Hand-over after my visit to the kiosk builder

They build unmanned coffee kiosks and want a six-axis robot arm with a gripper. It takes a full cup from the coffee machine and sets it on the counter for the customer. They would take 400 a year.

**Work.** Reach is 727 mm from the turning axis to the wrist centre. It carries 8 kg at the tool flange, because at night it lifts syrup canisters with another tool. The flange is therefore ISO 9409-1-31.5-4-M5. Cups weigh up to 0.6 kg, measure 75 to 90 mm where gripped, and have rims up to 92 mm. The arm turns through at least 300°, does half a turn in 1.5 s, and returns a cup to within 0.5 mm. It serves 300 drinks a day, every day.

**Fit.** The pedestal has four M10 bolts on a 170 mm square. The counter's top surface is 184 mm above it. The counter is 20 mm thick and is laid round the arm in two halves, which leaves a 300 mm round opening for us to close. Below the counter we have 450 x 250 mm. Above it, the arm may be 250 mm wide across its joints. Their camera bracket goes on the forearm, on two M4 threads 20 mm apart. Two people lift the arm in, so 40 kg at most.

**Supply.** 200 V and 1 kW, from a controller cabinet bought separately. There is no compressed air.

**Surroundings.** Steam, splashed milk, daily wiping. It must be white, with no cable in sight above the counter. If power fails it must stay where it is. A runaway at full speed must not break it. A technician must be able to change the wiring on site with hand tools.

**Money.** Parts and labour should stay under 9,000 dollars an arm. We are a small robot builder with our own machine shop. Tooling may cost 120,000 dollars in all, and two fitters assemble by hand.

The designer's answer:

## What 8 kg at full reach asks

With links of 345 and 340 mm and a 40 mm offset at shoulder and elbow, the reach is 40 + 345 + √(340² + 40²) = 727 mm. The flange is 83 mm further out, 770 mm from the shoulder axis. The payload alone asks 8 × 9.81 × 0.770 = 60 Nm there. Links and gripper add about 60 Nm, so the shoulder needs 120 Nm just to hold still. That joint sizes the arm.

| Choice | Taken | Dropped, and why |
|---|---|---|
| Gearing | strain wave | planetary: 3 arcmin of play at the cup, 965 mm out, is 0.84 mm, and nothing takes it up on the vertical axis |
| Upper arm | two cheeks | one cheek: about 18 kg hung 70 mm off its plane twists it with 12.4 Nm |
| Elbow motor | in the elbow | in the turret: saves 1.3 × 9.81 × 0.345 = 4.4 Nm, but needs a belt past the shoulder hub |
| Links | sand cast | milled: the upper arm starts as a 32 kg block; die cast: seven dies do not fit the tooling money beside the cover moulds |

## Six drives

Rated torque is held to 0.8 of the motor's times the gearing, or to the reducer's rating if that is lower.

| Axis | Worst holding load | Motor and gearing | Rated / peak | Speed |
|---|---|---|---|---|
| 1 turret | none | 600 W, 80:1 | 82 / 150 Nm | 420°/s |
| 2 shoulder | 120 Nm | 600 W, 80:1 | 120 / 250 Nm | 360°/s |
| 3 elbow | about 50 Nm | 400 W, 80:1 | 80 / 140 Nm | 420°/s |
| 4 forearm roll | about 8 Nm | 100 W, 1.5 × 50:1 | 19 / 40 Nm | 550°/s |
| 5 wrist bend | about 8 Nm | 100 W, 1.5 × 50:1 | 19 / 40 Nm | 550°/s |
| 6 flange roll | small | 80 W, 50:1 | 10 / 23 Nm | 875°/s |

The shoulder's reducer is rated at 153 Nm, so its motor sets the limit. Stretched and loaded, the arm has about 8.9 kg m² about axis 1. At 150 Nm it reaches 7.3 rad/s in 0.44 s, and half a turn takes about 0.9 s. That would peak at 1.1 kW, so the controller is set to hold axis 1 to 75 Nm: half a turn then takes 1.2 s and 0.4 kW.

Every joint's motor has a spring-applied brake. The shoulder's holds 2.4 × 80 = 192 Nm and the elbow's 1.3 × 80 = 104 Nm. Those of axes 4 and 5 hold 0.32 × 75 = 24 Nm.

## Two joints inside 250 mm

Shoulder reducer, adapter and motor lie in line across the turret and take 45 + 7 + 84 = 136 mm. A steel hub drives the near cheek. The far cheek turns on a hollow hub in a 6820 bearing. The reducer sets the joint's place sideways, so the hollow hub's shoulder stays 0.5 mm off the bearing. The elbow repeats this with a 6816. Over the covers the arm is 218 mm wide.

The bearing seats are bored 0.05 mm under the 125 mm ring. When the whole joint warms by 30 K, the aluminium grows 0.04 mm more than the steel, so the ring stays tight.

## Below the counter

A motor in line with axis 1 would block the way for the wires. It therefore stands upright, 55 mm behind the axis, and a 1:1 belt turns the reducer's hollow shaft. A turned head joins reducer and base. A stainless ring of 320 mm, painted white, closes the opening. It is in two halves, since the arm already stands there.

## Wires out of sight

The harness rises through axis 1, climbs the far cheek, and goes on through hollow axis 4 to the wrist. Jacketed cable is too stiff for these bends, so single fine-stranded wires lie loose and greased. They twist along axes 1 and 4 and coil round axes 2, 3 and 5. Standing cable guides keep them off the turning hubs. Axis 4 is the hardest place: 190° over 235 mm is 809° a metre, about what such wires bear.

A four-way slip ring feeds the gripper through the flange. Without compressed air, the gripper is a bought 24 V electric one. Its gear locks itself, as one that runs free would let a hot cup drop when the power fails.

## Stopping a runaway

Urethane blocks take about 3.7 J/cm³ at 35 % squeeze.

- **Axis 1** brings 240 J. A 10 mm pin pushes a shoe against a 15 x 30 x 175 bar, which takes 290 J.
- **Shoulder, backward,** brings 156 J. A 50 x 36 x 24 block takes 160 J.
- **Elbow** brings 54 J. It has one 27 x 28 x 16 block for each way, which takes 45 J.

## Holding a cup

The jaws press with 10 N each through silicone bands. With a friction of 0.6 they hold 12 N, against 5.9 N for a full cup. Shut, the bands close on 70 mm. Open, the fingertips stand 97 mm apart, so the gripper goes on and off level.

## Pieces at 400 a year

| Pieces | Material | Process | What it asks of the shape |
|---|---|---|---|
| Base, turret, upper arm, elbow housing, fork, wrist body | A356-T6 | sand cast, milled, painted | draft, 2 mm of stock on most milled faces |
| Forearm covers | A356 | sand cast, milled, painted | metal, to hold the camera's M4 threads |
| Five other covers | PC-ABS | injection moulded | walls of 2 to 2.5 mm |
| Base head, adapters, cable guides | 6061-T6 | turned, drilled | round forms |
| Drive and support hubs | C45 | turned, nickel plated | round forms |
| Tool flange | 303 | turned | ISO face |
| Cable sleeves | acetal | turned | smooth bores |
| Motor, connector and bottom plates | S235 | laser cut, zinc plated | flat |
| Counter ring; tie brackets | 304; DC01 | laser cut; ring painted, brackets bent once | flat blanks |
| Gripper frame, fingers; stop shoe | 6061-T6; C45 | milled; frame and fingers painted, with their fitting faces masked | open pockets |
| Gaskets | EPDM foam | cut from sheet | flat |

Motors, reducers, bearings, seals, belts, gripper and connectors are bought. At the drive hubs a pilot centres and a dowel only sets the angle. Its slot is 0.4 mm longer than wide, so the two do not fight.

## Building and opening it

1. Axis 1 is built on the bench, where its belt is tensioned in the open, and then lowered into the base.
2. The shoulder reducer goes into the turret, the upper arm over it, then motor and hubs.
3. Wrist, forearm and elbow are built as one and set between the cheeks.
4. The harness is laid into the open cheek, then gripper and covers follow.

Hex keys open every cover. The harness parts at plugs in the elbow. The encoder battery comes out with the connector plate.

## Check against the brief

| Target | Verdict |
|---|---|
| Reach 727 mm | met |
| 8 kg at the flange | to be tested at the flange's face, as 120 of 120 Nm leaves no margin and the links' share is an estimate, still to be worked out from the pieces' weights; missed at full reach for a canister held 155 mm further out, where the shoulder is a tenth over its rating and axes 4 and 5 slightly over; the tool must hang it straight below the wrist, which spares axes 4 and 5, and lift it nearer in, as full reach leaves only 330 − 184 − 83 = 63 mm between flange and counter; there it asks less than 8 × 9.81 × 0.687 = 54 Nm of the shoulder |
| Cup sizes | met, 70 mm shut and 97 mm open for 75 to 92 mm |
| 0.6 kg cup | held at rest, 12 N against 5.9 N; at full reach a half turn in 1.5 s peaks at 4.2 rad/s, and 4.2² × 0.965 = 17 m/s² spills an open cup, so a slower pace for full ones must be agreed with the buyer; to be tested |
| 300° | met, 340° |
| Half turn in 1.5 s | 1.2 s calculated, with axis 1 held to 75 Nm; to be tested |
| Return to 0.5 mm | to be tested |
| 300 drinks a day | to be tested; axis 4's wires are the weak spot, and its range must shrink if they break early |
| Pedestal, flange, bracket, counter | met: 11 mm holes on 170 mm, ISO 31.5 flange with M5, M4 pairs 20 mm apart, ring at 184 mm and 320 mm wide over the 300 mm opening |
| Room below | met, 305 x 200 mm of 450 x 250 mm before the cable's plug |
| Width | met, 218 of 250 mm |
| 40 kg | met by estimate, 34 to 36 kg; to be weighed |
| 200 V, no air | met |
| 1 kW | kept only by limits in the controller, as axis 1's run-up at 150 Nm would take 1.1 kW and the shoulder's 250 × 6.28 = 1.6 kW; axis 1 is held to 0.4 kW, and the controller is set to slow any move that would draw more than 1 kW in all; to be tested with all axes moving |
| White, cables hidden | no cable shows; castings, covers, counter ring, rating plate and the gripper's body, frame and fingers are white; missed at the tool flange, on which a seal runs, and at the gripper's sliding jaws, which paint would jam, and at screw heads, grip bands, gasket edges and urethane blocks; the buyer is asked whether these may stay as they are |
| Steam and splashes | lip seals or sealed bearings at the joints, gaskets under the covers; to be tested, above all at the gripper's open slides; the counter ring's 0.5 mm gap, the 0.2 mm slit between its halves and two 7 mm homing holes must be sealed, and the zinc-plated screws outside become stainless |
| Holds without power | met by calculation; axes 1, 4 and 5 rely on their belts, whose change interval must be worked out, as a torn one frees its joint; the gripper's self-locking gear keeps the jaws where they are, and a full cup slips only if the squeeze falls to 5.9 / 12 = 0.49 of what it was, to be tested with a hot one |
| Runaway | missed: the shoulder's backward block has only 4 J to spare, and a motor still pushing at its peak adds 250 × 0.183 = 46 J there and 150 × 0.87 = 131 J on axis 1, so both fall short; the elbow blocks are 9 J short, and folding forward the forearm meets the upper arm before they are fully squeezed; forward, the shoulder has a 17 J cushion and the elbow meets the counter once it is 330 − 184 − 54 = 92 mm below the shoulder, about 40° before the range ends; axes 4 to 6 have only the controller's limits. Every block must be sized anew with the motor still pushing and its rotor's energy counted, both forward stops must act before the elbow strikes the counter or the forearm the upper arm, and axes 4 and 5 need hard stops, all at some cost in range, of which axis 1 can spare 40°. No stop keeps a stretched forearm off the counter; there the drivers are set to cut out as soon as a joint leaves its path, to be tested. The model below doesn't have these changes to the stops yet, and must not be released without them |
| Wiring changed on site | not shown: the gripper's wires are soldered at the slip ring and at the flange's socket, so they need plugs there, or the buyer must allow a soldering iron; to be tested |
| 9,000 and 120,000 dollars | not costed; sand castings, laser-cut plates and simple moulds serve them; quotes, and two fitters' hours for 400 arms a year, are needed before release |

design.py (build123d, millimetres) builds the pieces and their assembly, and ends with product, the parts list, where each made piece names the folder of its shop programs. Its other words: bodies: what moves as one, the first standing still; joins: how the copies of a body hold; joints: a tree, each at 0 in the pose drawn; loose: taken away before the rest moves; flexible: thin and springy; couples: gears, screws, belts and cables; order: each copy with the way it comes from, and how far; show: about six seconds of the product at work; stands: false if it is held, hung or bolted down; mounted: what a wall, door or bench holds; prop: only held or worked on; yearly: how many are made in a year; spec: the ratings, loads, sizes and flows of such a product; drives: what moves each axis; tools: tool points with their payload; unit: two parts of one bought reducer or screw; harnesses: wires and cables with their ends, holds and runs, cut to length. Part 1 of 4:

FILE: design.py
"""Six-axis barista arm, 8 kg payload, 727 mm reach, with its cup gripper."""
import functools
import math
from collections import defaultdict, namedtuple

from build123d import *


# ---------------------------------------------------------------- axes and pose
SHOULDER_X, SHOULDER_Z = 40, 330
UPPER_ARM, ELBOW_OFFSET, FOREARM, FLANGE_X = 345, 40, 340, 83
ARM_LEAN, FOREARM_DIP = 29, 47.5
SHOULDER_RANGE, ELBOW_RANGE = (-65, 145), (-190, 70)  # from the upright arm and the square forearm, forward and down

SHOULDER = Pos(SHOULDER_X, 0, SHOULDER_Z)
ARM = SHOULDER * Rot(0, ARM_LEAN, 0)
ELBOW = ARM * Pos(0, 0, UPPER_ARM) * Rot(0, FOREARM_DIP - ARM_LEAN, 0)
FORK = ELBOW * Pos(0, 0, ELBOW_OFFSET)
WRIST = FORK * Pos(FOREARM, 0, 0) * Rot(0, -FOREARM_DIP, 0)

# ---------------------------------------------------------------- outer sizes
STOCK, GASKET, SHELL, CHAMFER = 2, 1, 2.5, 0.5
DRAFT = math.tan(math.radians(1.5))
BARREL_Y, CHEEK_Y, ARM_SEAM_Y = 58, 60, 80
SHOULDER_R, ELBOW_R = 66, 54

# Skin rows: station, from, to, half width, fullness (2 is an ellipse), half width of the flats.
FOOT_R, TURRET_Z = 82, 195
TURRET_ROWS = [(193, -82, 82, 82, 2, 130), (236, -82, 82, 82, 2, 130), (242, -82, 82, 82, 2, 90), (245, -82, 82, 82, 2, 76),
               (248, -82, 82, 82, 2, 62), (254, -82, 82, 82, 2, 55), (266, -80, 82, 80, 2, 52), (287, -76, 83, 75, 2, 51),
               (314, -67, 84, 66, 2, 51), (337, -53, 84, 58, 2, 51), (354, -38, 80, 52, 2.1, 51), (369, -22, 72, 45, 2.2, 51),
               (380, -2, 62, 34, 2.2, 51)]
TURRET_COVER_TILT = 24

# The upper arm's outline: arcs (centre x, z, radius; negative if hollow) from the shoulder up the back, joined by tangents.
ARM_ARCS = [(3, 0, 67), (310, 150, 400), (80, 234, 170), (0, UPPER_ARM, ELBOW_R), (167, 222, -150), (177, 147, -160)]
ARM_COVER_ROWS = [(0, 0), (0.6, 5), (2.6, 11), (6.5, 17), (12.5, 22), (20, 25.3), (28, 27), (36, 27.8), (42, 28)]  # inset, height
BRIDGE_FROM, BRIDGE_TO, BRIDGE_FRONT = 104, 213, 6

ELBOW_COVER_TILT, ELBOW_SEAM_X, NECK_X, NECK_R = 12, -64, 73, 50
ELBOW_ROWS = [(-69, -47, 119, 54, 4.5, 130), (-45, -49, 120, 54, 4.5, 130), (-20, -49, 118, 54, 4.2, 130), (5, -46, 116, 54, 3.7, 130),
              (28, -38, 112, 54, 3.1, 130), (46, -27, 106, 53, 2.6, 130), (60, -15, 95, 51, 2.15, 130), (70, -10, 90, 50, 2, 130), (75, -10, 90, 50, 2, 130)]
ELBOW_COVER_ROWS = [(0, -47, 119, 54, 4.5, 130), (13, -45, 112, 52.8, 4.5, 130), (25, -41.5, 98, 51, 4.4, 130), (36, -35, 81, 48, 4.2, 130),
                    (45, -25, 61, 42, 3.9, 130), (49, -12, 44, 30, 3.5, 130)]

# The forearm's width holds the axis 5 drive, with 2.5 or more between what runs and any cast face
FORK_SEAM_Y, FORK_COVER_X, FORK_GAP, THROAT_X, FORK_Y = 46, 90, 37, 248, 72.5
FORK_ROWS = [(72, -50, 50, 50, 2, 130), (82, -50, 50, 50, 2, 130), (110, -50, 50, 57, 2.5, 130), (150, -50, 50, 67, 3.6, 130), (200, -51, 51, FORK_Y, 4, 130),
             (250, -50, 50, FORK_Y, 4.2, 130), (295, -44.5, 44.5, FORK_Y, 4.8, 130), (325, -40.2, 40.2, FORK_Y, 5.5, 130), (340, -39, 39, FORK_Y, 5.5, 130)]

WRIST_Y, WRIST_CAP_X, NOSE_R, NOSE_FROM, NOSE_TO = 35, -30, 34, 48, 77
WRIST_ROWS = [(-32, -29, 29, 31, 3.5, 130), (-10, -31, 31, 31, 3.5, 130), (15, -33, 33, 31, 3.3, 130), (35, -33, 33, 31, 2.5, 130), (52, -32, 32, 31, 2, 130)]
WRIST_CAP_ROWS = [(0, -29, 29, 31, 3.5, 130), (5, -28.8, 28.8, 30.8, 3.45, 130), (13, -27, 27, 29, 3.2, 130), (21, -23, 23, 25, 2.8, 130), (25, -18, 18, 20, 2.5, 130), (27, -11, 11, 12, 2.3, 130)]


# ---------------------------------------------------------------- planes
def level(z, up=1, x=0):
    return Plane((x, 0, z), x_dir=(1, 0, 0), z_dir=(0, 0, up))


def side(y, x=0, z=0):
    """Looks outward along y. The drives are at -y, the harness at +y."""
    return Plane((x, y, z), x_dir=(1, 0, 0), z_dir=(0, math.copysign(1, y), 0))


def across(x, ahead=1, z=0):
    """Looks along the forearm; its own x is up."""
    return Plane((x, 0, z), x_dir=(0, 0, 1), z_dir=(ahead, 0, 0))


def rear(x, z, tilt):
    """Looks back and up by tilt; its own x runs up the slope and its y is the link's."""
    s, c = math.sin(math.radians(tilt)), math.cos(math.radians(tilt))
    return Plane((x, 0, z), x_dir=(s, 0, c), z_dir=(-c, 0, s))


def flipped(plane):
    return Plane(plane.origin, x_dir=plane.x_dir, z_dir=-plane.z_dir)


TURRET_SEAM = rear(SHOULDER_X, SHOULDER_Z, TURRET_COVER_TILT).offset(SHOULDER_R + 1.5)
ELBOW_SEAM = rear(ELBOW_SEAM_X, 0, ELBOW_COVER_TILT)
WRIST_SEAM = across(WRIST_CAP_X, -1)


# ---------------------------------------------------------------- sculpted bodies
def even(rows, count):
    """Rows at even steps, on curves that pass through the given ones and never overshoot them."""
    size = lambda r: (r[1], r[2], min(r[3], r[5]))
    steps = [math.hypot(b[0] - a[0], max(abs(v - u) for u, v in zip(size(a), size(b)))) for a, b in zip(rows, rows[1:])]
    rates = [[(v - u) / h for u, v in zip(a, b)] for a, b, h in zip(rows, rows[1:], steps)]
    slopes = [rates[0], *([2 * p * q / (p + q) if p * q > 0 else 0 for p, q in zip(a, b)] for a, b in zip(rates, rates[1:])), rates[-1]]
    out = []
    for i in range(count):
        s, k = i * sum(steps) / (count - 1), 0
        while k < len(steps) - 1 and s > steps[k]:
            s, k = s - steps[k], k + 1
        t, h = s / steps[k], steps[k]
        out.append([(1 + 2 * t) * (1 - t) ** 2 * a + t * (1 - t) ** 2 * h * p + t * t * (3 - 2 * t) * b + t * t * (t - 1) * h * q
                    for a, b, p, q in zip(rows[k], rows[k + 1], slopes[k], slopes[k + 1])])
    return out


def oval(plane, u0, u1, half, n, flat, spots=16):
    """One section of a link. Both halves lean in from the parting at y = 0 by the draft."""
    points = []
    for k in range(spots + 1):
        c, s = math.cos(k * math.pi / spots), abs(math.sin(k * math.pi / spots))
        r = (abs(c) ** n + s ** n) ** (-1 / n)
        v = half * r * s
        v /= (1 + (v / flat) ** 14) ** (1 / 14)
        points.append(((u0 + u1) / 2 + ((u1 - u0) / 2 - DRAFT * v * (1 - r * s) ** 2) * r * c, v))
    step = math.dist(points[0], points[1])
    return plane * Wire([Edge.make_spline([Vector(u, way * v) for u, v in points], [Vector(-DRAFT, way) * step, Vector(-DRAFT, -way) * step],
                                          parameters=list(range(spots + 1)), scale=False) for way in (1, -1)])


def thinner(rows, wall):
    """The rows of the room inside a wall."""
    out = []
    for k, (s, u0, u1, half, n, flat) in enumerate(rows):
        a, b = rows[max(k - 1, 0)], rows[min(k + 1, len(rows) - 1)]
        t0, t1, t2 = (wall * min(math.hypot(1, (b[i] - a[i]) / (b[0] - a[0])), 1.6) for i in (1, 2, 3))
        out.append((s, u0 + t0, u1 - t1, half - t2, n, flat - wall))
    return out


def lining(rows, wall):
    """The rows of the room inside a cap: open at the first row, closed at the last."""
    inner, top = thinner(rows, wall), rows[-1][0]
    back = [wall * (r[0] / top) ** 4 for r in rows]
    return [(r[0] - b - (k == 0), r[1] - b, r[2] + b, r[3] + b, *r[4:]) for k, (r, b) in enumerate(zip(inner, back))]


def skin(rows, plane_at, count=14):
    return Solid.make_loft([oval(plane_at(s), *rest) for s, *rest in even(rows, count)])


def elbow_station(x):
    """The elbow's sections lean with the cover's seam at the back and stand upright at the neck."""
    return rear(x, 0, ELBOW_COVER_TILT * max(0, (50 - x) / (50 - ELBOW_ROWS[0][0])) ** 1.5)


def arm_outline(inset, y):
    arcs = [(x, z, r - inset) for x, z, r in ARM_ARCS]
    pairs = list(zip(arcs, arcs[1:] + arcs[:1]))
    normals = [math.atan2(b[1] - a[1], b[0] - a[0]) + math.acos((a[2] - b[2]) / math.dist(a[:2], b[:2])) for a, b in pairs]
    on = lambda arc, angle: Vector(arc[0] + arc[2] * math.cos(angle), y, arc[1] + arc[2] * math.sin(angle))
    edges = []
    for k, (arc, following) in enumerate(pairs):
        start, end = normals[k - 1], normals[k]
        middle = start + (end - start) % math.copysign(math.tau, -arc[2]) / 2
        edges += [Edge.make_three_point_arc(on(arc, start), on(arc, middle), on(arc, end)), Edge.make_line(on(arc, end), on(following, end))]
    return Wire(edges)


def arm_prism(inset, y0, y1, taper):
    outline = Face(arm_outline(inset, y0))
    return Solid.extrude_taper(outline if outline.normal_at().Y * (y1 - y0) > 0 else -outline, Vector(0, y1 - y0, 0), taper)


def pillow(way, wall=0.0):
    """An upper arm cover as a solid, or the room inside its wall."""
    rows, wires = ARM_COVER_ROWS, []
    for k, (inset, height) in enumerate(rows):
        a, b = rows[max(k - 1, 0)], rows[min(k + 1, len(rows) - 1)]
        slope = math.atan2(b[1] - a[1], b[0] - a[0])
        wires.append(arm_outline(inset + wall * math.sin(slope), way * (ARM_SEAM_Y + GASKET + height - wall * math.cos(slope))))
    return Solid.make_loft(wires)


@functools.cache
def fork_skin(wall=0.0):
    rows = thinner(FORK_ROWS, wall)
    end = Face(oval(across(FOREARM), *rows[-1][1:])).split(Plane.XY, Keep.TOP)
    return skin(rows, across).fuse(Solid.revolve(end, 180, Axis((FOREARM, 0, 0), (0, 1, 0)))).solid()


# ---------------------------------------------------------------- machined features
# Each lies in a plane that looks out of the metal, toward the spindle.
Seat = namedtuple("Seat", "plane d depth cored fit", defaults=(0, False))  # a round bore; one that fits has a lead-in
Flat = namedtuple("Flat", "plane u0 u1 v0 v1 height r", defaults=(STOCK + 1, 11))  # a face or pocket, cleared to a height above it
Under = namedtuple("Under", "plane d height cored")  # a face on the far side of a wall, reached through its bore
Taps = namedtuple("Taps", "plane points d depth through", defaults=(False,))
Drills = namedtuple("Drills", "plane points d depth")
Reams = namedtuple("Reams", "plane points d depth through", defaults=(False,))
Sinks = namedtuple("Sinks", "plane points d depth")  # counterbores and spot faces
Track = namedtuple("Track", "plane r start end width depth")  # a round-ended groove along an arc
Slot = namedtuple("Slot", "plane d depth travel")  # a hole that is drawn out by travel each way along the plane's x
# Homing holes, drilled in a jig from the link's seats and dowels. A two-pin gauge enters the pair across a joint only at its home angle
Homes = namedtuple("Homes", "plane points d depth", defaults=(3, 3.5))

PITCH = {2.5: 0.45, 3: 0.5, 4: 0.7, 5: 0.8, 6: 1, 8: 1.25}
CLEAR = {2.5: 2.9, 3: 3.4, 4: 4.5, 5: 5.5, 6: 6.6, 8: 9}
HEAD = {2.5: 4.5, 3: 5.5, 4: 7, 5: 8.5, 6: 10, 8: 13}
KEY = {2.5: 2, 3: 2.5, 4: 3, 5: 4, 6: 5, 8: 6}
DOWEL = {2.5: 6, 3: 8, 4: 10, 5: 12}  # lengths
PLAY, WIDE_PLAY, PRESS = 0.04, 0.15, 0.01  # on the diameter: of spigots up to 100 and over it; of k5 journals and m6 dowels
# Reducer rings, drive hubs and gripper frame take their dowels in radial slots, so the pilot centres and the dowel only clocks
PIN_TRAVEL = 0.2


def polar(r, angle):
    return r * math.cos(math.radians(angle)), r * math.sin(math.radians(angle))


class Bolts(namedtuple("Bolts", "pcd count d start pin", defaults=(0, 0))):
    """A screw circle. The dowel that clocks it, of diameter pin, stands on the circle at +x."""

    @property
    def points(self):
        return [polar(self.pcd / 2, self.start + 360 * k / self.count) for k in range(self.count)]

    def taps(self, plane, depth, through=False):
        return Taps(plane, self.points, self.d, depth, through)

    def drills(self, plane, depth):
        return Drills(plane, self.points, CLEAR[self.d], depth)

    def sinks(self, plane, depth, room=0.5):
        return Sinks(plane, self.points, HEAD[self.d] + room, depth)

    def pin_seat(self, plane, through=0):
        return Reams(plane, [(self.pcd / 2, 0)], self.pin, through or DOWEL[self.pin] / 2, bool(through))

    def pin_hole(self, plane, through=0):
        return Reams(plane, [(self.pcd / 2, 0)], self.pin + 2 * PRESS, through or DOWEL[self.pin] / 2 + 0.5, bool(through))

    def pin_slot(self, plane, through=0, play=2 * PRESS):
        hole = self.pin_hole(plane, through)
        return Slot(spot(plane, *hole.points), self.pin + play, hole.depth, PIN_TRAVEL)


def corners(u, v):
    return [(a * u, b * v) for a in (1, -1) for b in (1, -1)]


def paired(points):
    return [(u, way * v) for u, v in points for way in (1, -1)]


def spot(plane, point):
    return Plane(plane.from_local_coords(point), x_dir=plane.x_dir, z_dir=plane.z_dir)


def rod(plane, d, z0, z1):
    return Solid.make_cylinder(d / 2, abs(z1 - z0), plane.offset(min(z0, z1)))


def spun(profile, plane=Plane.XY):
    """A closed (radius, z) profile revolved about the plane's normal."""
    outline = Wire.make_polygon([plane.from_local_coords((r, 0, z)) for r, z in profile])
    return Solid.revolve(Face(outline), 360, Axis(plane.origin, plane.z_dir))


def slab(plane, u0, u1, v0, v1, z0, z1, r=0, taper=0):
    outline = Face(Wire.make_polygon([(u0, v0), (u1, v0), (u1, v1), (u0, v1)]))
    outline = plane.offset(z0) * (outline.fillet_2d(r, outline.vertices()) if r else outline)
    way = plane.z_dir * (z1 - z0)
    return Solid.extrude_taper(outline, way, taper) if taper else Solid.extrude(outline, way)


def track(plane, r, start, end, width, depth):
    """A solid that follows an arc, below the plane, with round ends."""
    half, middle = width / 2, (start + end) / 2
    flank = lambda radius: Edge.make_three_point_arc(*(polar(radius, a) for a in (start, middle, end)))
    cap = lambda a, way: Edge.make_three_point_arc(polar(r - half, a), Vector(polar(r, a)) + Vector(polar(half, a + 90 * way)), polar(r + half, a))
    return Solid.extrude(plane * Face(Wire([flank(r + half), cap(end, 1), flank(r - half), cap(start, -1)])), plane.z_dir * -depth)


def drilled(cut):
    """The depth of the full-size hole under a blind thread."""
    return cut.depth + 3 * PITCH[cut.d]


def removed(cut):
    """The solids that one feature takes away."""
    if isinstance(cut, Flat):
        return [slab(*cut[:5], 0, cut.height, cut.r)]
    if isinstance(cut, Track):
        return [track(*cut)]
    if isinstance(cut, Under):
        return [rod(cut.plane, cut.d, -cut.height, 0)]
    r = cut.d / 2
    if isinstance(cut, Slot):
        half = [Edge.make_three_point_arc((cut.travel, -r), (cut.travel + r, 0), (cut.travel, r)), Edge.make_line((cut.travel, r), (-cut.travel, r))]
        return [Solid.extrude(cut.plane * Face(Wire([*half, *(edge.rotate(Axis.Z, 180) for edge in half)])), cut.plane.z_dir * -cut.depth)]
    if isinstance(cut, Seat):
        mouth = [(r, -CHAMFER), (r + CHAMFER, 0)] if cut.fit else [(r, 0)]
        return [spun([(0, 0), (0, -cut.depth), (r, -cut.depth), *mouth], cut.plane)]
    floor = [(0, -cut.depth - 0.6 * r * isinstance(cut, Homes))]
    if isinstance(cut, (Taps, Reams)) and not cut.through:
        core, end = (r - PITCH[cut.d] / 2, drilled(cut)) if isinstance(cut, Taps) else (r - 0.1, cut.depth + 1)
        floor = [(0, -end - 0.36 * core), (core, -end), (core, -cut.depth)]
    return [spun([(0, 0), *floor, (r, -cut.depth), (r, 0)], spot(cut.plane, p)) for p in cut.points]


def machine(cuts):
    """Cuts the features, one after the other, from the piece that is being built."""
    for cut in cuts:
        add(removed(cut), mode=Mode.SUBTRACT, clean=False)


def faced(plane, d, cored):
    return Seat(plane.offset(STOCK + 1), d, STOCK + 1, cored)


def threads(cuts):
    return [{"male": False, "d": c.d, "pitch": PITCH[c.d], "from": c.plane.from_local_coords(p), "to": c.plane.from_local_coords((*p, -c.depth))}
            for c in cuts if isinstance(c, Taps) for p in c.points]


def stepped(outside, inside, chamfer=CHAMFER):
    """A turned profile from steps (diameter, from, to) along z, with its outer corners chamfered."""
    points = [(d / 2, z) for d, *span in outside for z in span] + [(d / 2, z) for d, *span in inside for z in span][::-1]
    out = []
    for a, b, c in zip(points[-1:] + points, points, points[1:] + points[:1]):
        before, after = math.dist(a, b), math.dist(b, c)
        if b[0] and min(before, after) > 2.2 * chamfer and (b[0] - a[0]) * (c[1] - b[1]) > (b[1] - a[1]) * (c[0] - b[0]):
            out += [tuple(q + (p - q) * chamfer / far for p, q in zip(other, b)) for other, far in ((a, before), (c, after))]
        else:
            out.append(b)
    return out


def turned(profile, cuts=()):
    with BuildPart() as piece:
        with BuildSketch(Plane.XZ):
            Polygon(*profile, align=None)
        revolve(axis=Axis.Z)
        machine(cuts)
    return piece.part


def ring(bore, d, z0, z1):
    return [(bore / 2, z0), (d / 2, z0), (d / 2, z1), (bore / 2, z1)]


# ---------------------------------------------------------------- servo motors
# The mounting face is at z = 0 and the shaft points up. Stator, brake and encoder follow each other behind it.
# The 100 W motor is a 40 mm catalogue frame; the others are the short built-in kind that is wound for robot joints.
class Motor(namedtuple("Motor", "square corner stator brake_d brake encoder_d encoder pilot bolts collar shoulder shaft shaft_to key end_screw bore sockets")):
    @property
    def length(self):
        return self.stator + self.brake + self.encoder

    @property
    def mouths(self):
        """Of the power and the encoder socket: on the flank, or behind the hollow motor."""
        return [Plane((x, 0, z), x_dir=(0, 1, 0), z_dir=(0, 0, -1) if self.bore else (-1, 0, 0)) for _, x, z in self.sockets]

    @property
    def back_taps(self):
        return [SLIP_BOLTS.taps(level(-self.length, -1), 5)] if self.bore else []

    @property
    def face_holes(self):
        return [self.bolts.taps(level(0), 2 * self.bolts.d + 1) if self.bore else self.bolts.drills(level(0), MOTOR_FLANGE)]

    @property
    def shaft_taps(self):
        return [Taps(level(self.shaft_to), [(0, 0)], self.end_screw, min(self.shaft, 11))] if self.end_screw else []


SOCKET, PILOT, MOTOR_FLANGE = 6, 2, 5
MOTOR_600 = Motor(76, 90, 44, 60, 22, 44, 18, 50, Bolts(70, 4, 5, 45), 20, 11.5, 14, 25.5, 5, 5, 0, [("Stator", -44, -9), ("Stator", -44, -22)])
MOTOR_400 = Motor(60, 68, 52, 50, 22, 40, 18, 40, Bolts(58, 4, 4, 45), 16, 11.5, 11, 23.5, 4, 4, 0, [("Stator", -36, -9), ("Stator", -36, -22)])
MOTOR_100 = Motor(40, 53, 50, 38, 30, 34, 15, 30, Bolts(46, 4, 3, 45), 10, 8.5, 8, 18.5, 3, 3, 0, [("Brake", -21, -66), ("Encoder", -21, -89)])
MOTOR_80 = Motor(37, 36, 34, 32, 18, 32, 14, 21, Bolts(30, 4, 2.5, 45), 14, 10.5, 12, 18.5, 0, 0, 6, [("Encoder", 12, -72), ("Encoder", -11, -72)])
PLUGS = [("Micro-Fit 2x3", 9.9, 6.9, 6), ("JST GH 6", 8.8, 4.2, 3)]  # both latch; the first is rated 600 V
# The cable tube of axis 6 runs in a seal in the hollow shaft's nose and in a bush in the encoder's back
TUBE_SEAL, TUBE_BUSH, SLIP_BOLTS = (5, 9, 2), (5, 7, 5), Bolts(20, 2, 2.5, 90)
CIRCLIP_Z, CIRCLIP_GROOVE, CIRCLIP_THICK = 16, 11.5, 1  # DIN 471 12 x 1


def add_socket(mouth, plug):
    _, wide, high, deep = plug
    add(slab(mouth, -wide / 2 - 1, wide / 2 + 1, -high / 2 - 1, high / 2 + 1, -SOCKET - 1, 0))
    add(slab(mouth, -wide / 2 - 0.1, wide / 2 + 0.1, -high / 2 - 0.1, high / 2 + 0.1, -deep, 0), mode=Mode.SUBTRACT)


def add_sockets(m, part):
    for (on, *_), mouth, plug in zip(m.sockets, m.mouths, PLUGS):
        if on == part:
            add_socket(mouth, plug)


def key(m, z0, z1, play=0.0):
    """DIN 6885 A"""
    return slab(Plane.XY, 0, m.shaft / 2 + 0.4 * m.key + 20 * play, -m.key / 2 - play, m.key / 2 + play, z0, z1)


def flat(shaft, z0, z1, play=0.0):
    return slab(Plane.XY, shaft / 2 - 0.5 + play, shaft, -5, 5, z0, z1)


def make_stator(m):
    with BuildPart() as piece:
        with BuildSketch():
            Rectangle(m.square, m.square)
            Circle(m.corner / 2, mode=Mode.INTERSECT)
        extrude(amount=-m.stator)
        chamfer(piece.faces().sort_by(Axis.Z)[0].edges(), m.square / 25)
        if not m.bore:
            with BuildSketch(level(-MOTOR_FLANGE)):
                with PolarLocations(m.bolts.pcd / 2 + 10, 4, 45):
                    SlotCenterToCenter(20, HEAD[m.bolts.d] + 1.2)
            extrude(amount=-m.stator, mode=Mode.SUBTRACT)
        add(rod(Plane.XY, m.pilot - PLAY, 0, PILOT))
        add([rod(Plane.XY, m.collar + PLAY, -m.stator, PILOT), rod(Plane.XY, m.square / 2 + 1, 5 - m.stator, -7)], mode=Mode.SUBTRACT)
        machine(m.face_holes)
        add_sockets(m, "Stator")
    return piece.part


def make_rotor(m):
    with BuildPart() as piece:
        add(rod(Plane.XY, m.collar, -m.stator - m.brake - 3, m.shoulder))
        add(rod(Plane.XY, m.shaft, m.shoulder, m.shaft_to))
        add(rod(Plane.XY, m.square / 2, 5.05 - m.stator, -7.05))  # magnets
        add(rod(Plane.XY, m.brake_d - 10, -m.stator - 4, -m.stator - 1))  # brake disc
        if m.key:
            add(key(m, m.shoulder + 1, m.shaft_to - 1))
        else:
            add(flat(m.shaft, m.shoulder, m.shaft_to), mode=Mode.SUBTRACT)
            add(spun(ring(CIRCLIP_GROOVE, m.collar, CIRCLIP_Z, CIRCLIP_Z + CIRCLIP_THICK)), mode=Mode.SUBTRACT)
            add(rod(level(m.shaft_to), TUBE_SEAL[1], -TUBE_SEAL[2], 0), mode=Mode.SUBTRACT)
            Hole(m.bore / 2)
        machine(m.shaft_taps)
    return piece.part


def make_brake(m):
    front, back, r = -m.stator, -m.stator - m.brake, m.brake_d / 2
    with BuildPart() as piece:
        add(spun([(m.collar / 2 + 1, back), (r, back), (r, front), (r - 4, front), (r - 4, front - 4.2), (m.collar / 2 + 1, front - 4.2)]))
        add_sockets(m, "Brake")
    return piece.part


def make_encoder(m):
    with BuildPart() as piece:
        add(rod(Plane.XY, m.encoder_d, -m.length, m.encoder - m.length))
        chamfer(piece.faces().sort_by(Axis.Z)[0].edges(), 0.8)
        add(rod(Plane.XY, m.encoder_d - 6, m.encoder - m.length - 5, m.encoder - m.length), mode=Mode.SUBTRACT)
        if m.bore:
            Hole(m.bore / 2, 2 * m.length)
            add(rod(level(-m.length), TUBE_BUSH[1], 0, TUBE_BUSH[2]), mode=Mode.SUBTRACT)
        add_sockets(m, "Encoder")
        machine(m.back_taps)
    return piece.part


# ---------------------------------------------------------------- strain wave reducers
# They are built-in units: a gear set of a trade size, with its crossed roller bearing, in rings that suit the link.
# Cup units of axes 2, 3 and 6: the output face is at z = 0, the motor lies below on an adapter.
# On axes 2 and 3 the high-torque cup runs the unit's whole length, inside the bearing; axis 6 has the flat cup, behind its bearing.
class Cup(namedtuple("Cup", "flange bolts seat thick body length out out_bolts out_bore out_thick boss back_bolts spigot wave adapter seal lip cord motor")):
    @property
    def nose(self):
        return -self.lip[2] - 0.5 if self.boss else -1

    @property
    def race_end(self):
        return -self.seat - 4 if self.boss else -self.out_thick

    @property
    def race(self):
        return (self.nose + self.race_end) / 2

    @property
    def out_taps(self):
        return [self.out_bolts.taps(level(0), 1.5 * self.out_bolts.d + 1)]

    @property
    def back_taps(self):
        return [self.back_bolts.taps(level(-self.length, -1), 2 * self.back_bolts.d)]


CUP_2 = Cup(124, Bolts(116, 12, 4, 15, 4), 19, 6, 108, 45, 95, Bolts(42, 8, 8, 22.5, 4), 26, 20, 54, Bolts(99, 6, 4, 30), 82, 78, 7, (20, 30, 7), (95, 125, 8), 1.5, MOTOR_600)
CUP_3 = Cup(98, Bolts(91.5, 12, 3, 15, 3), 17, 5, 85, 37, 75, Bolts(32, 8, 6, 22.5, 3), 20, 16, 42, Bolts(77, 6, 3, 30), 66, 61, 7, (16, 26, 7), (75, 100, 8), 1.5, MOTOR_400)
CUP_6 = Cup(61.5, Bolts(57, 8, 2.5, 22.5, 2.5), 5, 3.5, 52, 23, 43, Bolts(32, 8, 3, 22.5, 3), 24, 9, 0, Bolts(47, 4, 2.5, 45), 40, 39.8, 6, (14, 22, 4), (40, 62, 7), 1, MOTOR_80)
SPIGOT, OUT_PIN = 4, Plane((0, 0, 0), x_dir=(-1, 0, 0), z_dir=(0, 0, 1))  # the output's dowel stands at -x: it is pressed into the hub on the bench, and slips into the reducer


def vee(r, z, way=1):
    """The crossed rollers' raceway at radius r."""
    return [(r, z - 2 * way), (r + 2, z), (r, z + 2 * way)]


def make_cup_bearing(c):
    """The outer ring of the crossed roller bearing, with the mounting flange."""
    race, body, nose, back, top = c.out / 2 + PLAY, (c.body - PLAY) / 2, c.body / 2 - 1, -0.65 * c.length, level(c.thick - c.seat)
    return turned([(race + 1, back), (body, back), (body, -c.seat), (c.flange / 2, -c.seat), (c.flange / 2, c.thick - c.seat), (nose, c.thick - c.seat),
                   (nose, c.nose), (race, c.nose), *vee(race, c.race, -1), (race, c.race_end), (race + 1, c.race_end)],
                  [c.bolts.drills(top, c.thick), c.bolts.pin_slot(top, c.thick)])


def make_cup_spline(c):
    teeth, body, front, back, groove = c.wave / 2 + 1.1, (c.body - PLAY) / 2, -0.65 * c.length, -c.length, c.spigot / 2 + 1.45 * c.cord
    pilot = back + SPIGOT + 0.2
    return turned([(teeth, pilot), (c.spigot / 2, pilot), (c.spigot / 2, back + 0.8 * c.cord), (groove, back + 0.8 * c.cord), (groove, back),
                   (body, back), (body, front), (teeth, front)], c.back_taps)


def make_cup_flexspline(c):
    """The thin cup, with the bearing's inner ring as its output flange."""
    wall, rim, r = c.wave / 2 + 0.05, c.motor.shoulder - c.adapter - c.length, c.out / 2
    floor = [(c.boss / 2, -c.out_thick), (c.boss / 2, -4), (wall, -4)] if c.boss else [(wall, -c.out_thick)]
    skirt = [(wall + 1, -4), (wall + 1.5, -4), (wall + 1.5, c.race_end)] if c.boss else [(wall + 1, c.race_end)]
    return turned([(c.out_bore / 2, -c.out_thick), *floor, (wall, rim), (wall + 1, rim), *skirt, (r, c.race_end), *vee(r, c.race), (r, -CHAMFER), (r - CHAMFER, 0),
                   (c.out_bore / 2 + CHAMFER, 0), (c.out_bore / 2, -CHAMFER)], [*c.out_taps, c.out_bolts.pin_slot(OUT_PIN)])


def shaft_room(m, z0, z1):
    """The bore of a hub on the motor's shaft: with a keyway, or with a flat."""
    bore = rod(Plane.XY, m.shaft + PLAY, z0, z1)
    return bore + key(m, z0, z1, 0.01) if m.key else bore - flat(m.shaft, z0, z1, PLAY / 2)


def make_cup_wave(c):
    m, face = c.motor, -c.length - c.adapter
    with BuildPart() as piece:
        add(rod(level(face), c.wave, m.shoulder, m.shoulder + c.wave / 6.5 if m.key else CIRCLIP_Z))
        if m.key:
            add(rod(level(face), 2 * m.shaft, m.shoulder, m.shaft_to + 0.5))
        add(shaft_room(m, face, 0), mode=Mode.SUBTRACT)
    return piece.part


def adapter_profile(c):
    return stepped([(c.body - 0.6, -c.adapter, 0), (c.spigot - PLAY / 2, 0, SPIGOT)],
                   [(c.motor.pilot, -c.adapter, PILOT + 0.2 - c.adapter), (c.seal[0] + 3, PILOT + 0.2 - c.adapter, SPIGOT - c.seal[2]), (c.seal[1], SPIGOT - c.seal[2], SPIGOT)], 0.3)


def adapter_cuts(c):
    bolts, top, thick = c.motor.bolts, level(SPIGOT), c.adapter + SPIGOT
    motor = [bolts.drills(top, thick), bolts.sinks(top, SPIGOT)] if c.motor.bore else [bolts.taps(top, thick, True)]
    return [*motor, c.back_bolts.drills(level(0), c.adapter)]


# Hollow units of axes 1 and 4: the fixed face is at z = 0, the output above it, the input shaft below, with the pulley screwed to its end.
Hollow = namedtuple("Hollow", "fixed fixed_bolts pilot fixed_to out out_bolts length out_pilot shaft bore shaft_from pulley_bolts seal")
HOLLOW_1 = Hollow(95, Bolts(84, 12, 4, 15, 4), 62, 18, 117, Bolts(109, 12, 4, 15, 4), 38, 50, 38, 27, -51, Bolts(33, 6, 3), (95, 120, 12))
HOLLOW_4 = Hollow(60, Bolts(52, 8, 3, 22.5, 3), 44, 13, 80, Bolts(73, 8, 3, 22.5, 3), 28, 40, 28, 19, -23.5, Bolts(23.5, 4, 2.5), (60, 90, 8))


def hollow_taps(h):
    return [h.fixed_bolts.taps(level(0, -1), 2.5 * h.fixed_bolts.d)]


def pulley_taps(h):
    return [h.pulley_bolts.taps(level(h.shaft_from, -1), 2 * h.pulley_bolts.d + 1)]


def make_hollow_spline(h):
    """The circular spline with the bearing's inner ring and the input bearing's cover."""
    r, teeth, top, hub = h.fixed / 2, h.pilot / 2 + 0.1, h.length - 6, (h.shaft + PLAY) / 2
    return turned([(hub, -4), ((h.pilot - PLAY) / 2, -4), ((h.pilot - PLAY) / 2, 0), (r, 0), *vee(r, (h.fixed_to + top) / 2), (r, top), (teeth, top), (teeth, 2), (hub, 2)],
                  [*hollow_taps(h), h.fixed_bolts.pin_slot(level(0, -1))])


def make_hollow_flexspline(h):
    """The hat-shaped flexspline with the bearing's outer ring and the output cover."""
    race, top, wall, pilot = h.fixed / 2 + PLAY, h.length - 5, h.pilot / 2, (h.out_pilot - PLAY) / 2
    return turned([(race, h.fixed_to), (h.out / 2, h.fixed_to), (h.out / 2, h.length), (pilot, h.length), (pilot, h.length + 2), (h.bore / 2, h.length + 2), (h.bore / 2, top),
                   (wall - 1, top), (wall - 1, 3), (wall, 3), (wall, top), (race, top), *vee(race, (h.fixed_to + top - 1) / 2, -1)],
                  [h.out_bolts.drills(level(h.length), h.length - h.fixed_to), h.out_bolts.pin_slot(level(h.length))])


def make_hollow_wave(h):
    r, lobe, top, wide = h.shaft / 2, h.pilot / 2 - 1.05, h.length - 5.1, h.pilot / 4
    return turned([(h.bore / 2, h.shaft_from), (r - 0.3, h.shaft_from), (r, h.shaft_from + 0.3), (r, 2.1), (lobe, 2.1), (lobe, wide), (r, wide), (r, top), (h.bore / 2, top)], pulley_taps(h))


# The unit of axis 5, with an input shaft: the output face is at z = 0, the input above it.
# Its gear set is the trade's size 17: a circular spline 60 x 6.5, whose teeth begin 20 above the cup's floor.
# The cup lies inside the output ring; the flange is the bearing's outer ring, and centres the unit in the fork.
BEND_OUT, BEND_PILOT, BEND_BODY, BEND_FLANGE, BEND_SEAT, BEND_THICK, BEND_LENGTH, BEND_SHAFT, BEND_SHAFT_TO = 50, 16, 60, 70, 17.5, 3, 31, 8, 36
BEND_CUP, BEND_FLOOR, BEND_RACE, BEND_TEETH, BEND_SEAL = 43, 2.5, (26, 19.6), (22.5, 29), (BEND_OUT, 58, 4)
BEND_BOLTS, BEND_OUT_BOLTS = Bolts(64, 8, 3, 22.5, 3), Bolts(26, 8, 3, 22.5, 2.5)
BEND_OUT_TAPS, BEND_SHAFT_TAPS = [BEND_OUT_BOLTS.taps(level(0, -1), 6)], [Taps(level(BEND_SHAFT_TO), [(0, 0)], 3, 7)]


def make_bend_spline():
    race, body, flange, teeth, top = BEND_RACE[0] + PLAY, BEND_BODY / 2, (BEND_FLANGE - PLAY) / 2, BEND_CUP / 2 + PLAY, BEND_SEAT + BEND_THICK
    return turned([(race, BEND_SEAT), (flange, BEND_SEAT), (flange, top), (body, top), (body, BEND_LENGTH - 1), (body - 1, BEND_LENGTH),
                   (6.02, BEND_LENGTH), (6.02, BEND_TEETH[1] + 0.1), (teeth, BEND_TEETH[1] + 0.1), (teeth, BEND_TEETH[0]), (race, BEND_TEETH[0]), *vee(race, BEND_RACE[1], -1)],
                  [BEND_BOLTS.sinks(level(BEND_LENGTH), BEND_LENGTH - top), BEND_BOLTS.drills(level(top), BEND_THICK), BEND_BOLTS.pin_slot(level(top), BEND_THICK)])


def make_bend_flexspline():
    r, pilot, cup, skirt, rim = BEND_OUT / 2, (BEND_PILOT - PLAY / 2) / 2, BEND_CUP / 2, BEND_TEETH[0] - 0.3, BEND_TEETH[1] - 0.3
    return turned([(0, -SPIGOT), (pilot - CHAMFER, -SPIGOT), (pilot, CHAMFER - SPIGOT), (pilot, 0), (r - CHAMFER, 0), (r, 3 * CHAMFER), (r, BEND_SEAT - 1), (BEND_RACE[0], BEND_SEAT - 1),
                   *vee(*BEND_RACE), (BEND_RACE[0], skirt), (cup + 0.3, skirt), (cup + 0.3, BEND_FLOOR), (cup, BEND_FLOOR), (cup, rim), (cup - 1, rim), (cup - 1, BEND_FLOOR),
                   (16, BEND_FLOOR), (16, 9), (0, 9)], [*BEND_OUT_TAPS, BEND_OUT_BOLTS.pin_slot(level(0, -1))])


def make_bend_wave():
    lobe, (low, high), shoulder = BEND_CUP / 2 - 1.05, BEND_TEETH, BEND_LENGTH + 0.5
    with BuildPart() as piece:
        add(spun([(0, 9.1), (6, 9.1), (6, low), (lobe, low), (lobe, high), (6, high), (6, shoulder), (BEND_SHAFT / 2, shoulder), (BEND_SHAFT / 2, BEND_SHAFT_TO), (0, BEND_SHAFT_TO)]))
        add(flat(BEND_SHAFT, shoulder, BEND_SHAFT_TO), mode=Mode.SUBTRACT)
        machine(BEND_SHAFT_TAPS)
    return piece.part


# ---------------------------------------------------------------- belts and pulleys
class Belt(namedtuple("Belt", "pitch motor_teeth teeth centres width face")):
    def radius(self, teeth):
        return (teeth / math.pi - 0.24) * self.pitch / 2


BELT_1, BELT_4, BELT_5 = Belt(5, 28, 28, 55, 12, 14.5), Belt(3, 24, 36, 41.6, 6, 8.5), Belt(3, 24, 36, 132, 6, 8.5)
PULLEY_HUB, PULLEY_WEB, PULLEY_RECESS = 5.5, 5, 14


def toothed(belt, teeth):
    """A pulley's flanged rim, from z = 0 up."""
    r = belt.radius(teeth)
    with BuildPart() as rim:
        with BuildSketch():
            Circle(r)
            with PolarLocations(r - 0.08 * belt.pitch, teeth):
                Circle(0.3 * belt.pitch, mode=Mode.SUBTRACT)
        extrude(amount=belt.face)
        add([rod(Plane.XY, 2 * r + 3, z, z + 0.8) for z in (0, belt.face - 0.8)])
    return rim.part


def make_hollow_pulley(belt, h):
    """Its hub, below, centres it on the reducer's input shaft."""
    with BuildPart() as piece:
        add(toothed(belt, belt.teeth))
        add(rod(Plane.XY, h.shaft + 5, -PULLEY_HUB, 0))
        Hole(h.bore / 2)
        machine([Seat(level(-PULLEY_HUB, -1), h.shaft + PLAY / 2, PULLEY_HUB, fit=True), h.pulley_bolts.drills(level(belt.face), belt.face)])
    return piece.part


def make_base_motor_pulley():
    with BuildPart() as piece:
        add(toothed(BELT_1, BELT_1.motor_teeth))
        add(shaft_room(MOTOR_600, 0, BELT_1.face), mode=Mode.SUBTRACT)
    return piece.part


def make_small_motor_pulley():
    with BuildPart() as piece:
        add(toothed(BELT_4, BELT_4.motor_teeth))
        add(rod(Plane.XY, 2 * MOTOR_100.shaft, -PULLEY_HUB, 0))
        add([shaft_room(MOTOR_100, -PULLEY_HUB, PULLEY_WEB), rod(Plane.XY, PULLEY_RECESS, PULLEY_WEB, BELT_4.face)], mode=Mode.SUBTRACT)
    return piece.part


def make_bend_pulley():
    with BuildPart() as piece:
        add(toothed(BELT_5, BELT_5.teeth))
        add([rod(Plane.XY, BEND_SHAFT + PLAY, 0, PULLEY_WEB) - flat(BEND_SHAFT, 0, PULLEY_WEB, PLAY / 2), rod(Plane.XY, PULLEY_RECESS, PULLEY_WEB, BELT_5.face)], mode=Mode.SUBTRACT)
    return piece.part


def make_belt(belt):
    """Round the reducer's pulley at the origin and the motor's on +x; its teeth are left off"""
    big, small = belt.radius(belt.teeth), belt.radius(belt.motor_teeth)
    turn = math.degrees(math.acos((big - small) / belt.centres))
    with BuildPart() as piece:
        with BuildSketch(level((belt.face - belt.width) / 2)):
            for back, mode in ((0.35 * belt.pitch, Mode.ADD), (0, Mode.SUBTRACT)):
                (a, b), (c, d) = polar(big + back, turn), polar(small + back, turn)
                with BuildLine():
                    ThreePointArc((a, b), (-big - back, 0), (a, -b))
                    Line((a, -b), (belt.centres + c, -d))
                    ThreePointArc((belt.centres + c, -d), (belt.centres + small + back, 0), (belt.centres + c, d))
                    Line((belt.centres + c, d), (a, b))
                make_face(mode=mode)
        extrude(amount=belt.width)
    return piece.part


# ---------------------------------------------------------------- standard parts
def make_screw(standard, d, length):
    with BuildPart() as piece:
        shank = [(0, -length), (0.38 * d, -length), (d / 2, 0.12 * d - length), (d / 2, 0)]
        if standard == "ISO4762":
            top, socket, head = d, KEY[d], [(HEAD[d] / 2, 0), (HEAD[d] / 2, 0.9 * d), (0.45 * HEAD[d], d)]
        else:
            top, socket, head = 0.55 * d, KEY[d] - 0.5, [(0.95 * d, 0), (0.95 * d, 0.08 * d), (0.86 * d, 0.22 * d), (0.64 * d, 0.42 * d), (0.42 * d, 0.55 * d)]
        add(spun([*shank, *head, (0, top)]))
        with BuildSketch(level(top)):
            RegularPolygon(socket / 2, 6, major_radius=False)
        extrude(amount=-0.4 * d, mode=Mode.SUBTRACT)
    return piece.part


def make_seal(bore, d, width):
    r, big, t = bore / 2 - 0.05, d / 2 + 0.12, min(1.2, 0.3 * width)
    return turned([(r + 0.7 * t, 0), (big, 0), (big, width), (big - t, width), (big - t, t), (r + 1.5 * t, t), (r + 1.2 * t, width - t / 2), (r, width - t / 2), (r, width - 1.3 * t)])


def make_bearing_ring(bore, d, width, outer):
    race = bore / 2 + 0.16 * (d - bore) + 0.02 * outer
    track = [(race, 0), (race, width / 2 - 1.5), (race + 1, width / 2), (race, width / 2 + 1.5), (race, width)]
    return turned([(d / 2, 0), (d / 2, width), *track[::-1]] if outer else [(bore / 2, width), (bore / 2, 0), *track])


def make_o_ring(bore, cord):
    with BuildPart() as piece:
        Torus((bore + cord) / 2, cord / 2)
    return piece.part


def make_end_washer(d):
    return turned(ring(d + 0.3, 4 * d, 0, 2))


def make_earth_lock_washer():
    with BuildPart() as piece:
        with BuildSketch():
            Circle(4)
            Circle(2.15, mode=Mode.SUBTRACT)
            with PolarLocations(4, 11):
                Rectangle(2, 0.5, mode=Mode.SUBTRACT)
        extrude(amount=LOCK_WASHER)
    return piece.part


def make_circlip():
    with BuildPart() as piece:
        with BuildSketch():
            with Locations((-0.4, 0)):
                Circle(CIRCLIP_GROOVE / 2 + 1.4)
            with Locations(*paired([(7.2, 2.1)])):
                Circle(1.6)
                Circle(0.85, mode=Mode.SUBTRACT)
            Circle(CIRCLIP_GROOVE / 2, mode=Mode.SUBTRACT)
            Rectangle(10, 1.2, align=(Align.MIN, Align.CENTER), mode=Mode.SUBTRACT)
        extrude(amount=CIRCLIP_THICK)
    return piece.part


# Each cover screw clamps a steel bush that is pressed into the cover, and that stops the gasket's squeeze.
# The collar lies under the screw's head and the barrel stands on the casting; under the thin bottom plate the collar lies in the gasket.
BUSH, BUSH_LIP, BUSHES = {3: 5, 4: 6.5}, 0.75, [(3, 4), (3, 4.5), (4, 1.8), (4, 4), (4, 6), (4, 12)]


def make_cover_bush(d, length):
    return turned(stepped([(BUSH[d] + 0.06, -length, 0), (BUSH[d] + 2 * BUSH_LIP, 0, GASKET)], [(CLEAR[d], -length, GASKET)], 0.1))


def make_dowel(d, length):
    return turned(stepped([(d + PRESS, 0, length)], [(0, 0, length)], d / 10))


def standoff_threads(d, length, stud):
    return [{"male": True, "d": d, "pitch": PITCH[d], "from": [0, 0, 0], "to": [0, 0, -stud]}, *threads([Taps(level(length), [(0, 0)], d, 2 * d)])]


def make_standoff(d, length, stud, flats):
    with BuildPart() as piece:
        with BuildSketch():
            RegularPolygon(flats / 2, 6, major_radius=False)
        extrude(amount=length)
        add(rod(Plane.XY, d, -stud, 0))
        machine([Taps(level(length), [(0, 0)], d, 2 * d)])
    return piece.part


CLIP_BAND, CLIP_FOOT, LOCK_WASHER = 1, 2, 0.5
ARM_CLIP_D, FORK_CLIP_D, CHEEK_CLIP_D = 8, 6, 4
# The hard stops of axes 1 to 3 squeeze urethane of 95 Shore A, which takes 3.7 J a cm3 at 35 %
STOP_PIN, STOP_DEEP, STOP_OUT, STOP_FREE = 10, 20, 12, 1
TIE_REACH, TIE_TONGUE, TIE_WIDE, TIE_THICK, TIE_TAIL, TIE_AT, TIE_NOTCH, TIE_SCREWS = 30, 17, 20, 2, 5, 11, (10, 4), paired([(0, 6)])


def clip_reach(d):
    return d / 2 + CLIP_BAND + 4

def make_clip(d):
    """A P-clip: the screw at the origin, the cable along x."""
    with BuildPart() as piece:
        with BuildSketch(Plane.YZ):
            with Locations((clip_reach(d) / 2 - 2, CLIP_FOOT / 2)):
                Rectangle(clip_reach(d) + 4, CLIP_FOOT)
            with Locations((clip_reach(d), d / 2 + CLIP_BAND + 0.2)):
                Circle(d / 2 + CLIP_BAND)
                Circle(d / 2, mode=Mode.SUBTRACT)
        extrude(amount=4, both=True)
        Hole(CLEAR[3] / 2)
    return piece.part


# ---------------------------------------------------------------- castings
# Each is its outer body less its core, both with machining stock, and then its list of cuts. The foundry heat treats the base and the links to T6.
Casting = namedtuple("Casting", "outer core")


def cast(casting, cuts):
    with BuildPart() as piece:
        add(casting.outer)
        add(casting.core, mode=Mode.SUBTRACT, clean=False)
        machine(cuts)
    return piece.part


def peg(plane, r0, r1, z0, z1, reach=0):
    """A tapered boss or recess, drawn out along the plane's x by reach."""
    if not reach:
        return spun([(0, z0), (r0, z0), (r1, z1), (0, z1)], plane)
    ends = [Wire([Edge.make_three_point_arc((0, r), (-r, 0), (0, -r)), Edge.make_line((0, -r), (reach, -r)),
                  Edge.make_three_point_arc((reach, -r), (reach + r, 0), (reach, r)), Edge.make_line((reach, r), (0, r))]) for r in (r0, r1)]
    return Solid.make_loft([plane.offset(z) * end for z, end in zip((z0, z1), ends)], ruled=True)


def lug(x0, x1, z0, z1, half, r):
    """A block that stands on the parting, drafted both ways."""
    outlines = []
    for y, less in ((-half, half / 10), (0, 0), (half, half / 10)):
        face = Face(Wire.make_polygon([(x0 + less, y, z0 + less), (x1 - less, y, z0 + less), (x1 - less, y, z1 - less), (x0 + less, y, z1 - less)]))
        outlines.append(face.fillet_2d(r - less, face.vertices()).outer_wire())
    return Solid.make_loft(outlines, ruled=True)


def bearing_seat(plane, bearing, cored):
    """Stays tight on the steel ring when the aluminium is 30 K warmer."""
    return Seat(plane, round(0.9996 * bearing[1], 3), bearing[2], cored, True)


def cup_seat(c, plane, ring_depth):
    """The lip seal's bore, and below it the reducer's seat. A thin ring is tapped through."""
    cored, floor, thick = c.body - 2 * STOCK, plane.offset(-c.seat), ring_depth - c.seat
    through = thick * (thick < 3 * c.bolts.d)
    return [Seat(plane, c.lip[1], c.seat, cored, True), Seat(floor, c.body, thick + 1, cored, True),
            c.bolts.taps(floor, through or 2.5 * c.bolts.d + 1, bool(through)), c.bolts.pin_seat(floor, through)]


# Base: all of it lies under the counter
BASE_TOP, BASE_R, BASE_WALL, BASE_BORE, FOOT_SIZE, FOOT_THICK, FOOT_HOLES = 170, 95, 7, 166, 200, 16, 170
BOX_X, BOX_Y, BOX_TOP, BOTTOM_D, BOTTOM_DEEP = -170, 62, 158, 172, 6
HEAD_BOLTS, BOTTOM_BOLTS, FOOT_PINS = Bolts(177, 8, 5, 22.5, 5), Bolts(161, 4, 4, 45), paired([(62, 90)])
HEAD_PIN = Plane((0, 0, BASE_TOP), x_dir=(0, 1, 0), z_dir=(0, 0, 1))  # the head's dowel stands at +y
PANEL = across(BOX_X, -1, 81)
PANEL_HALF, PANEL_WINDOW, PANEL_THICK = (72, 57), (60, 42), 5
PANEL_SCREWS = paired([(-58, 50), (0, 50), (58, 50)])
BASE_TIE, SHELF_THICK = Plane((TIE_REACH + 7, 0, 28), x_dir=(-1, 0, 0), z_dir=(0, 0, 1)), 8  # a shelf carries the harness's tie on axis 1
BASE_CUTS = [
    Seat(level(BASE_TOP + 6), 2 * BASE_R + 4, 6, BASE_BORE - 6), Seat(level(BASE_TOP), BASE_BORE, 20, BASE_BORE - 4, True), HEAD_BOLTS.taps(level(BASE_TOP), 13), HEAD_BOLTS.pin_seat(HEAD_PIN),
    Flat(level(0, -1), BOX_X - 20, 115, -115, 115), Seat(level(0, -1), BOTTOM_D + 1, BOTTOM_DEEP, 148), BOTTOM_BOLTS.taps(level(BOTTOM_DEEP, -1), FOOT_THICK - BOTTOM_DEEP - 2, True),
    Drills(level(0, -1), corners(FOOT_HOLES / 2, FOOT_HOLES / 2), 11, FOOT_THICK), Reams(level(0, -1), FOOT_PINS, 6, FOOT_THICK, True),
    Taps(flipped(BASE_TIE.offset(-SHELF_THICK)), TIE_SCREWS, 3, SHELF_THICK, True),
    *(Flat(level(BOX_TOP / 2, way), BOX_X - 24, BOX_X, -80, 80, BOX_TOP / 2) for way in (1, -1))]
PANEL_TAPS = [Taps(PANEL, PANEL_SCREWS, 4, 10, True)]


@functools.cache
def base_casting():
    with BuildPart() as outer:
        add(slab(Plane.XY, -FOOT_SIZE / 2, FOOT_SIZE / 2, -FOOT_SIZE / 2, FOOT_SIZE / 2, -STOCK, FOOT_THICK, 14, 2))
        add(peg(Plane.XY, BASE_R + 3.5, BASE_R, -STOCK, BASE_TOP + STOCK))
        add(slab(Plane.XY, BOX_X - 5, 0, -BOX_Y - 3, BOX_Y + 3, -STOCK, BOX_TOP, 10, 1.1))
    with BuildPart() as core:
        room, neck = BASE_R - BASE_WALL, BASE_BORE / 2 - STOCK
        add(spun([(0, -STOCK), (74, -STOCK), (74, FOOT_THICK - 2), (room - 2, FOOT_THICK - 2), (room + 3, FOOT_THICK + 3), (room, BASE_TOP - 22),
                  (neck, BASE_TOP - 17), (neck, BASE_TOP + STOCK), (0, BASE_TOP + STOCK)]))
        add(slab(Plane.XY, BOX_X + 10, -66, 6 - BOX_Y, BOX_Y - 6, FOOT_THICK - 2, BOX_TOP - 6, 3))
        add(slab(Plane.XY, BOX_X + 10, -98, 6 - BOX_Y, BOX_Y - 6, 6, FOOT_THICK, 3))
        add(slab(PANEL, -PANEL_WINDOW[0], PANEL_WINDOW[0], -PANEL_WINDOW[1], PANEL_WINDOW[1], -11, 5, 11))
        add(slab(BASE_TIE, -70, 9, -15, 15, -SHELF_THICK, 0, 6), mode=Mode.SUBTRACT)
    return Casting(outer.part, core.part)


def make_base():
    return cast(base_casting(), BASE_CUTS + PANEL_TAPS)


HEAD_TOP = TURRET_Z - 1
TURRET_FLOOR, TURRET_FLOOR_TOP, TURRET_WALL, SLEEVE_1_D = HEAD_TOP + HOLLOW_1.length, 242, 6, 25
RING_DEPTH, PILOT_SEAT, SKIRT_1, FLOOR_THREAD = 34, 3.7, HOLLOW_1.out + 1, 11.5
STOP_R, STOP_TRACK, STOP_DOG = 69, 12, 9  # the stop pin's track ends so many degrees to each side of the dog
# Backward, the far cheek's edge squeezes a block on a ledge of the foot for up to 10.5 degrees; forward, the bridge's cushion meets the foot's front lug
SHOULDER_BUFFER, SHOULDER_STOP_TILT = (50, 36, 24), 13
SHOULDER_STOP = Plane(side(ARM_SEAM_Y - SHOULDER_BUFFER[2], -43.5, 244).location * Rot(0, 0, 180 + SHOULDER_STOP_TILT))  # its x runs back along the ledge, its y up
BEARING_2, BEARING_3, BEARING_5 = (100, 125, 13), (80, 100, 10), (35, 44, 5)
TURRET_SLOT, TURRET_WINDOW = (-121, 8), (-103, -12, -30, 30)
TURRET_SCREWS = paired([(-112, 16), (-2, 16)])
PAD_Y, PAD_Z, PAD_PITCH, TURRET_TIE_X = 83, 231, 24, -TIE_REACH - 15
HOME_X, HOME_PIN = -89, 6  # axis 1 is homed by a pin through the rear lug into the base head
SHOULDER_NEAR, SHOULDER_FAR = (side(y, SHOULDER_X, SHOULDER_Z) for y in (-BARREL_Y, BARREL_Y))
TURRET_CUTS = [
    faced(level(TURRET_Z, -1), 2 * FOOT_R + 4, SKIRT_1 - 6), Seat(level(TURRET_Z, -1), SKIRT_1, TURRET_FLOOR - TURRET_Z - 3, SKIRT_1 - 2 * STOCK), faced(level(TURRET_FLOOR, -1), SKIRT_1, 20),
    Track(level(TURRET_Z, -1), STOP_R, STOP_DOG, 360 - STOP_DOG, STOP_TRACK, STOP_OUT), HOLLOW_1.out_bolts.pin_seat(level(TURRET_FLOOR, -1)),
    Seat(level(TURRET_Z, -1), HOLLOW_1.seal[1], HOLLOW_1.seal[2] + 0.5, SKIRT_1, True), Seat(level(TURRET_FLOOR, -1), HOLLOW_1.out_pilot, PILOT_SEAT, 20, True),
    Seat(level(TURRET_FLOOR + PILOT_SEAT, -1), SLEEVE_1_D, 7.5, 20, True), HOLLOW_1.out_bolts.taps(level(TURRET_FLOOR, -1), FLOOR_THREAD),
    Taps(level(TURRET_FLOOR, -1, TURRET_TIE_X), TIE_SCREWS, 3, TURRET_FLOOR_TOP - TURRET_FLOOR, True),
    faced(SHOULDER_NEAR, 2 * SHOULDER_R + 5, 100), *cup_seat(CUP_2, SHOULDER_NEAR, RING_DEPTH),
    faced(SHOULDER_FAR, 2 * SHOULDER_R + 5, 114), bearing_seat(SHOULDER_FAR, BEARING_2, 118), Flat(SHOULDER_STOP, -32, 36, 0, 24, PAD_Y - SHOULDER_STOP.origin.Y, 6.5),
    *(Taps(side(y, 0, PAD_Z), [(-PAD_PITCH / 2, 0), (PAD_PITCH / 2, 0)], 6, 10) for y in (-PAD_Y, PAD_Y)),
    Flat(TURRET_SEAM, *TURRET_SLOT, -76, 76, 20), Taps(TURRET_SEAM, TURRET_SCREWS, 4, 9, True),
    Reams(level(TURRET_Z, -1), [(HOME_X, 0)], HOME_PIN, 23, True)]
TURRET_HOMES = [Homes(across(SHOULDER_X + SHOULDER_R + 1, 1, SHOULDER_Z), [(0, -36)])]


def stop_ledge():
    """A corbel on the foot."""
    long, _, wide = SHOULDER_BUFFER
    slope = Plane(SHOULDER_STOP.location * Pos(0, -8, wide) * Rot(42, 0, 0))
    return slab(SHOULDER_STOP, -long / 2, long / 2 + 1.2, -30, STOCK + 1, -22, wide, 3, 1.5).split(slope, Keep.BOTTOM)


@functools.cache
def turret_casting():
    axis, end = side(1, SHOULDER_X, SHOULDER_Z).offset(-1), BARREL_Y + STOCK
    with BuildPart() as outer:
        add(skin(TURRET_ROWS, level, 30))
        add(spun([(0, -end), (SHOULDER_R, -end), (SHOULDER_R + 1.2, 0), (SHOULDER_R, end), (0, end)], axis))
        add([lug(-95, -78, 196, 217, 9, 3), lug(78, 100, 196, 233, 13, 8)])
        for way in (-1, 1):
            add(peg(side(way * PAD_Y, -PAD_PITCH / 2, PAD_Z), 13, 11.5, -5.5, 0, PAD_PITCH))
            add(peg(side(way * 56, -22, 299), 13, 8, -12, 0))
        add(stop_ledge())
    with BuildPart() as core:
        rows = thinner(TURRET_ROWS[5:], TURRET_WALL)[:-1]
        add(skin([(TURRET_FLOOR_TOP, *rows[0][1:]), *rows], level))  # leaves a full wall behind the stop block's seat
        add([rod(axis, 2 * SHOULDER_R - 2, -end - 5, RING_DEPTH - BARREL_Y), rod(axis, 2 * SHOULDER_R - 2, 40, end + 5)], mode=Mode.SUBTRACT)
        add(slab(TURRET_SEAM, -150, 50, -70, 70, -7, 60), mode=Mode.SUBTRACT)
        add(slab(TURRET_SEAM, *TURRET_WINDOW, -16, STOCK, 12))
        add([rod(axis, CUP_2.body - 2 * STOCK, -end, 0), rod(axis, 118, RING_DEPTH - BARREL_Y, end)])
        add([rod(Plane.XY, SKIRT_1 - 2 * STOCK, TURRET_Z - STOCK, TURRET_FLOOR - STOCK), rod(Plane.XY, 20, TURRET_Z, TURRET_FLOOR_TOP + 1)])
        add(track(level(TURRET_Z - STOCK, -1), STOP_R, 2 * STOP_DOG, 360 - 2 * STOP_DOG, STOP_TRACK - 2 * STOCK, 37))  # keeps the foot's walls even
    with BuildPart() as opened:
        add(outer.part)
        add(slab(TURRET_SEAM, TURRET_SLOT[0] + STOCK, TURRET_SLOT[1] - STOCK, -90, 90, STOCK, 60), mode=Mode.SUBTRACT)
    return Casting(opened.part, core.part)


@functools.cache
def make_turret():
    return cast(turret_casting(), TURRET_CUTS + TURRET_HOMES)


# Upper arm. Hubs close its cheeks on the joints
Hub = namedtuple("Hub", "body flange thick bolts")
DRIVE_HUB_2, DRIVE_HUB_3 = Hub(80, 100, 6, Bolts(90.5, 8, 5, 22.5, 5)), Hub(60, 77, 5, Bolts(69, 8, 4, 22.5, 4))
SUPPORT_HUB_2, SUPPORT_HUB_3, SUPPORT_HUB_5 = Hub(104, 119, 4, Bolts(112, 6, 3, 30)), Hub(84, 98, 4, Bolts(91.5, 6, 3, 30)), Hub(48, 63, 3, Bolts(56, 4, 3, 45))
ARM_WALL, ARM_WEB_Y, ARM_SEAT_Y, CHEEK_ROUND = 5, 66, 70, 6
ARM_SCREWS = {-1: [(-56, -2), (42, 46), (-79, 163), (7, 163), (-45, 345), (35, 308)], 1: [(-64, 36), (28, 66), (-79, 163), (7, 163), (-60, 318), (15, 271)]}
ARM_CLIPS, ARM_EARTHS = [(-48, 152), (-48, 186)], [(-16, 163), (-16, 177)]
CUSHION, CUSHION_SIZE = across(0, 1, 123), (30, 26, 6)
# A dog of the elbow housing runs into a notch in each edge of the far cheek, and there squeezes a block against an abutment for up to 8.5 degrees
ELBOW_STOP_R, ELBOW_STOP_ANGLE, DOG_SIZE, NOTCH_Y, NOTCH_ARC = 70.5, 35, (24, 22), 73, 55
ELBOW_BUFFER = (27, 28, 16)
# The dog's place where it meets each block: x points away from axis 3, y along the dog's way, z out of the notch
ELBOW_STOPS = [(way, Plane(flipped(side(NOTCH_Y, 0, UPPER_ARM)).location * Rot(0, 0, ELBOW_STOP_ANGLE - end + way * STOP_FREE))) for way, end in zip((1, -1), ELBOW_RANGE)]
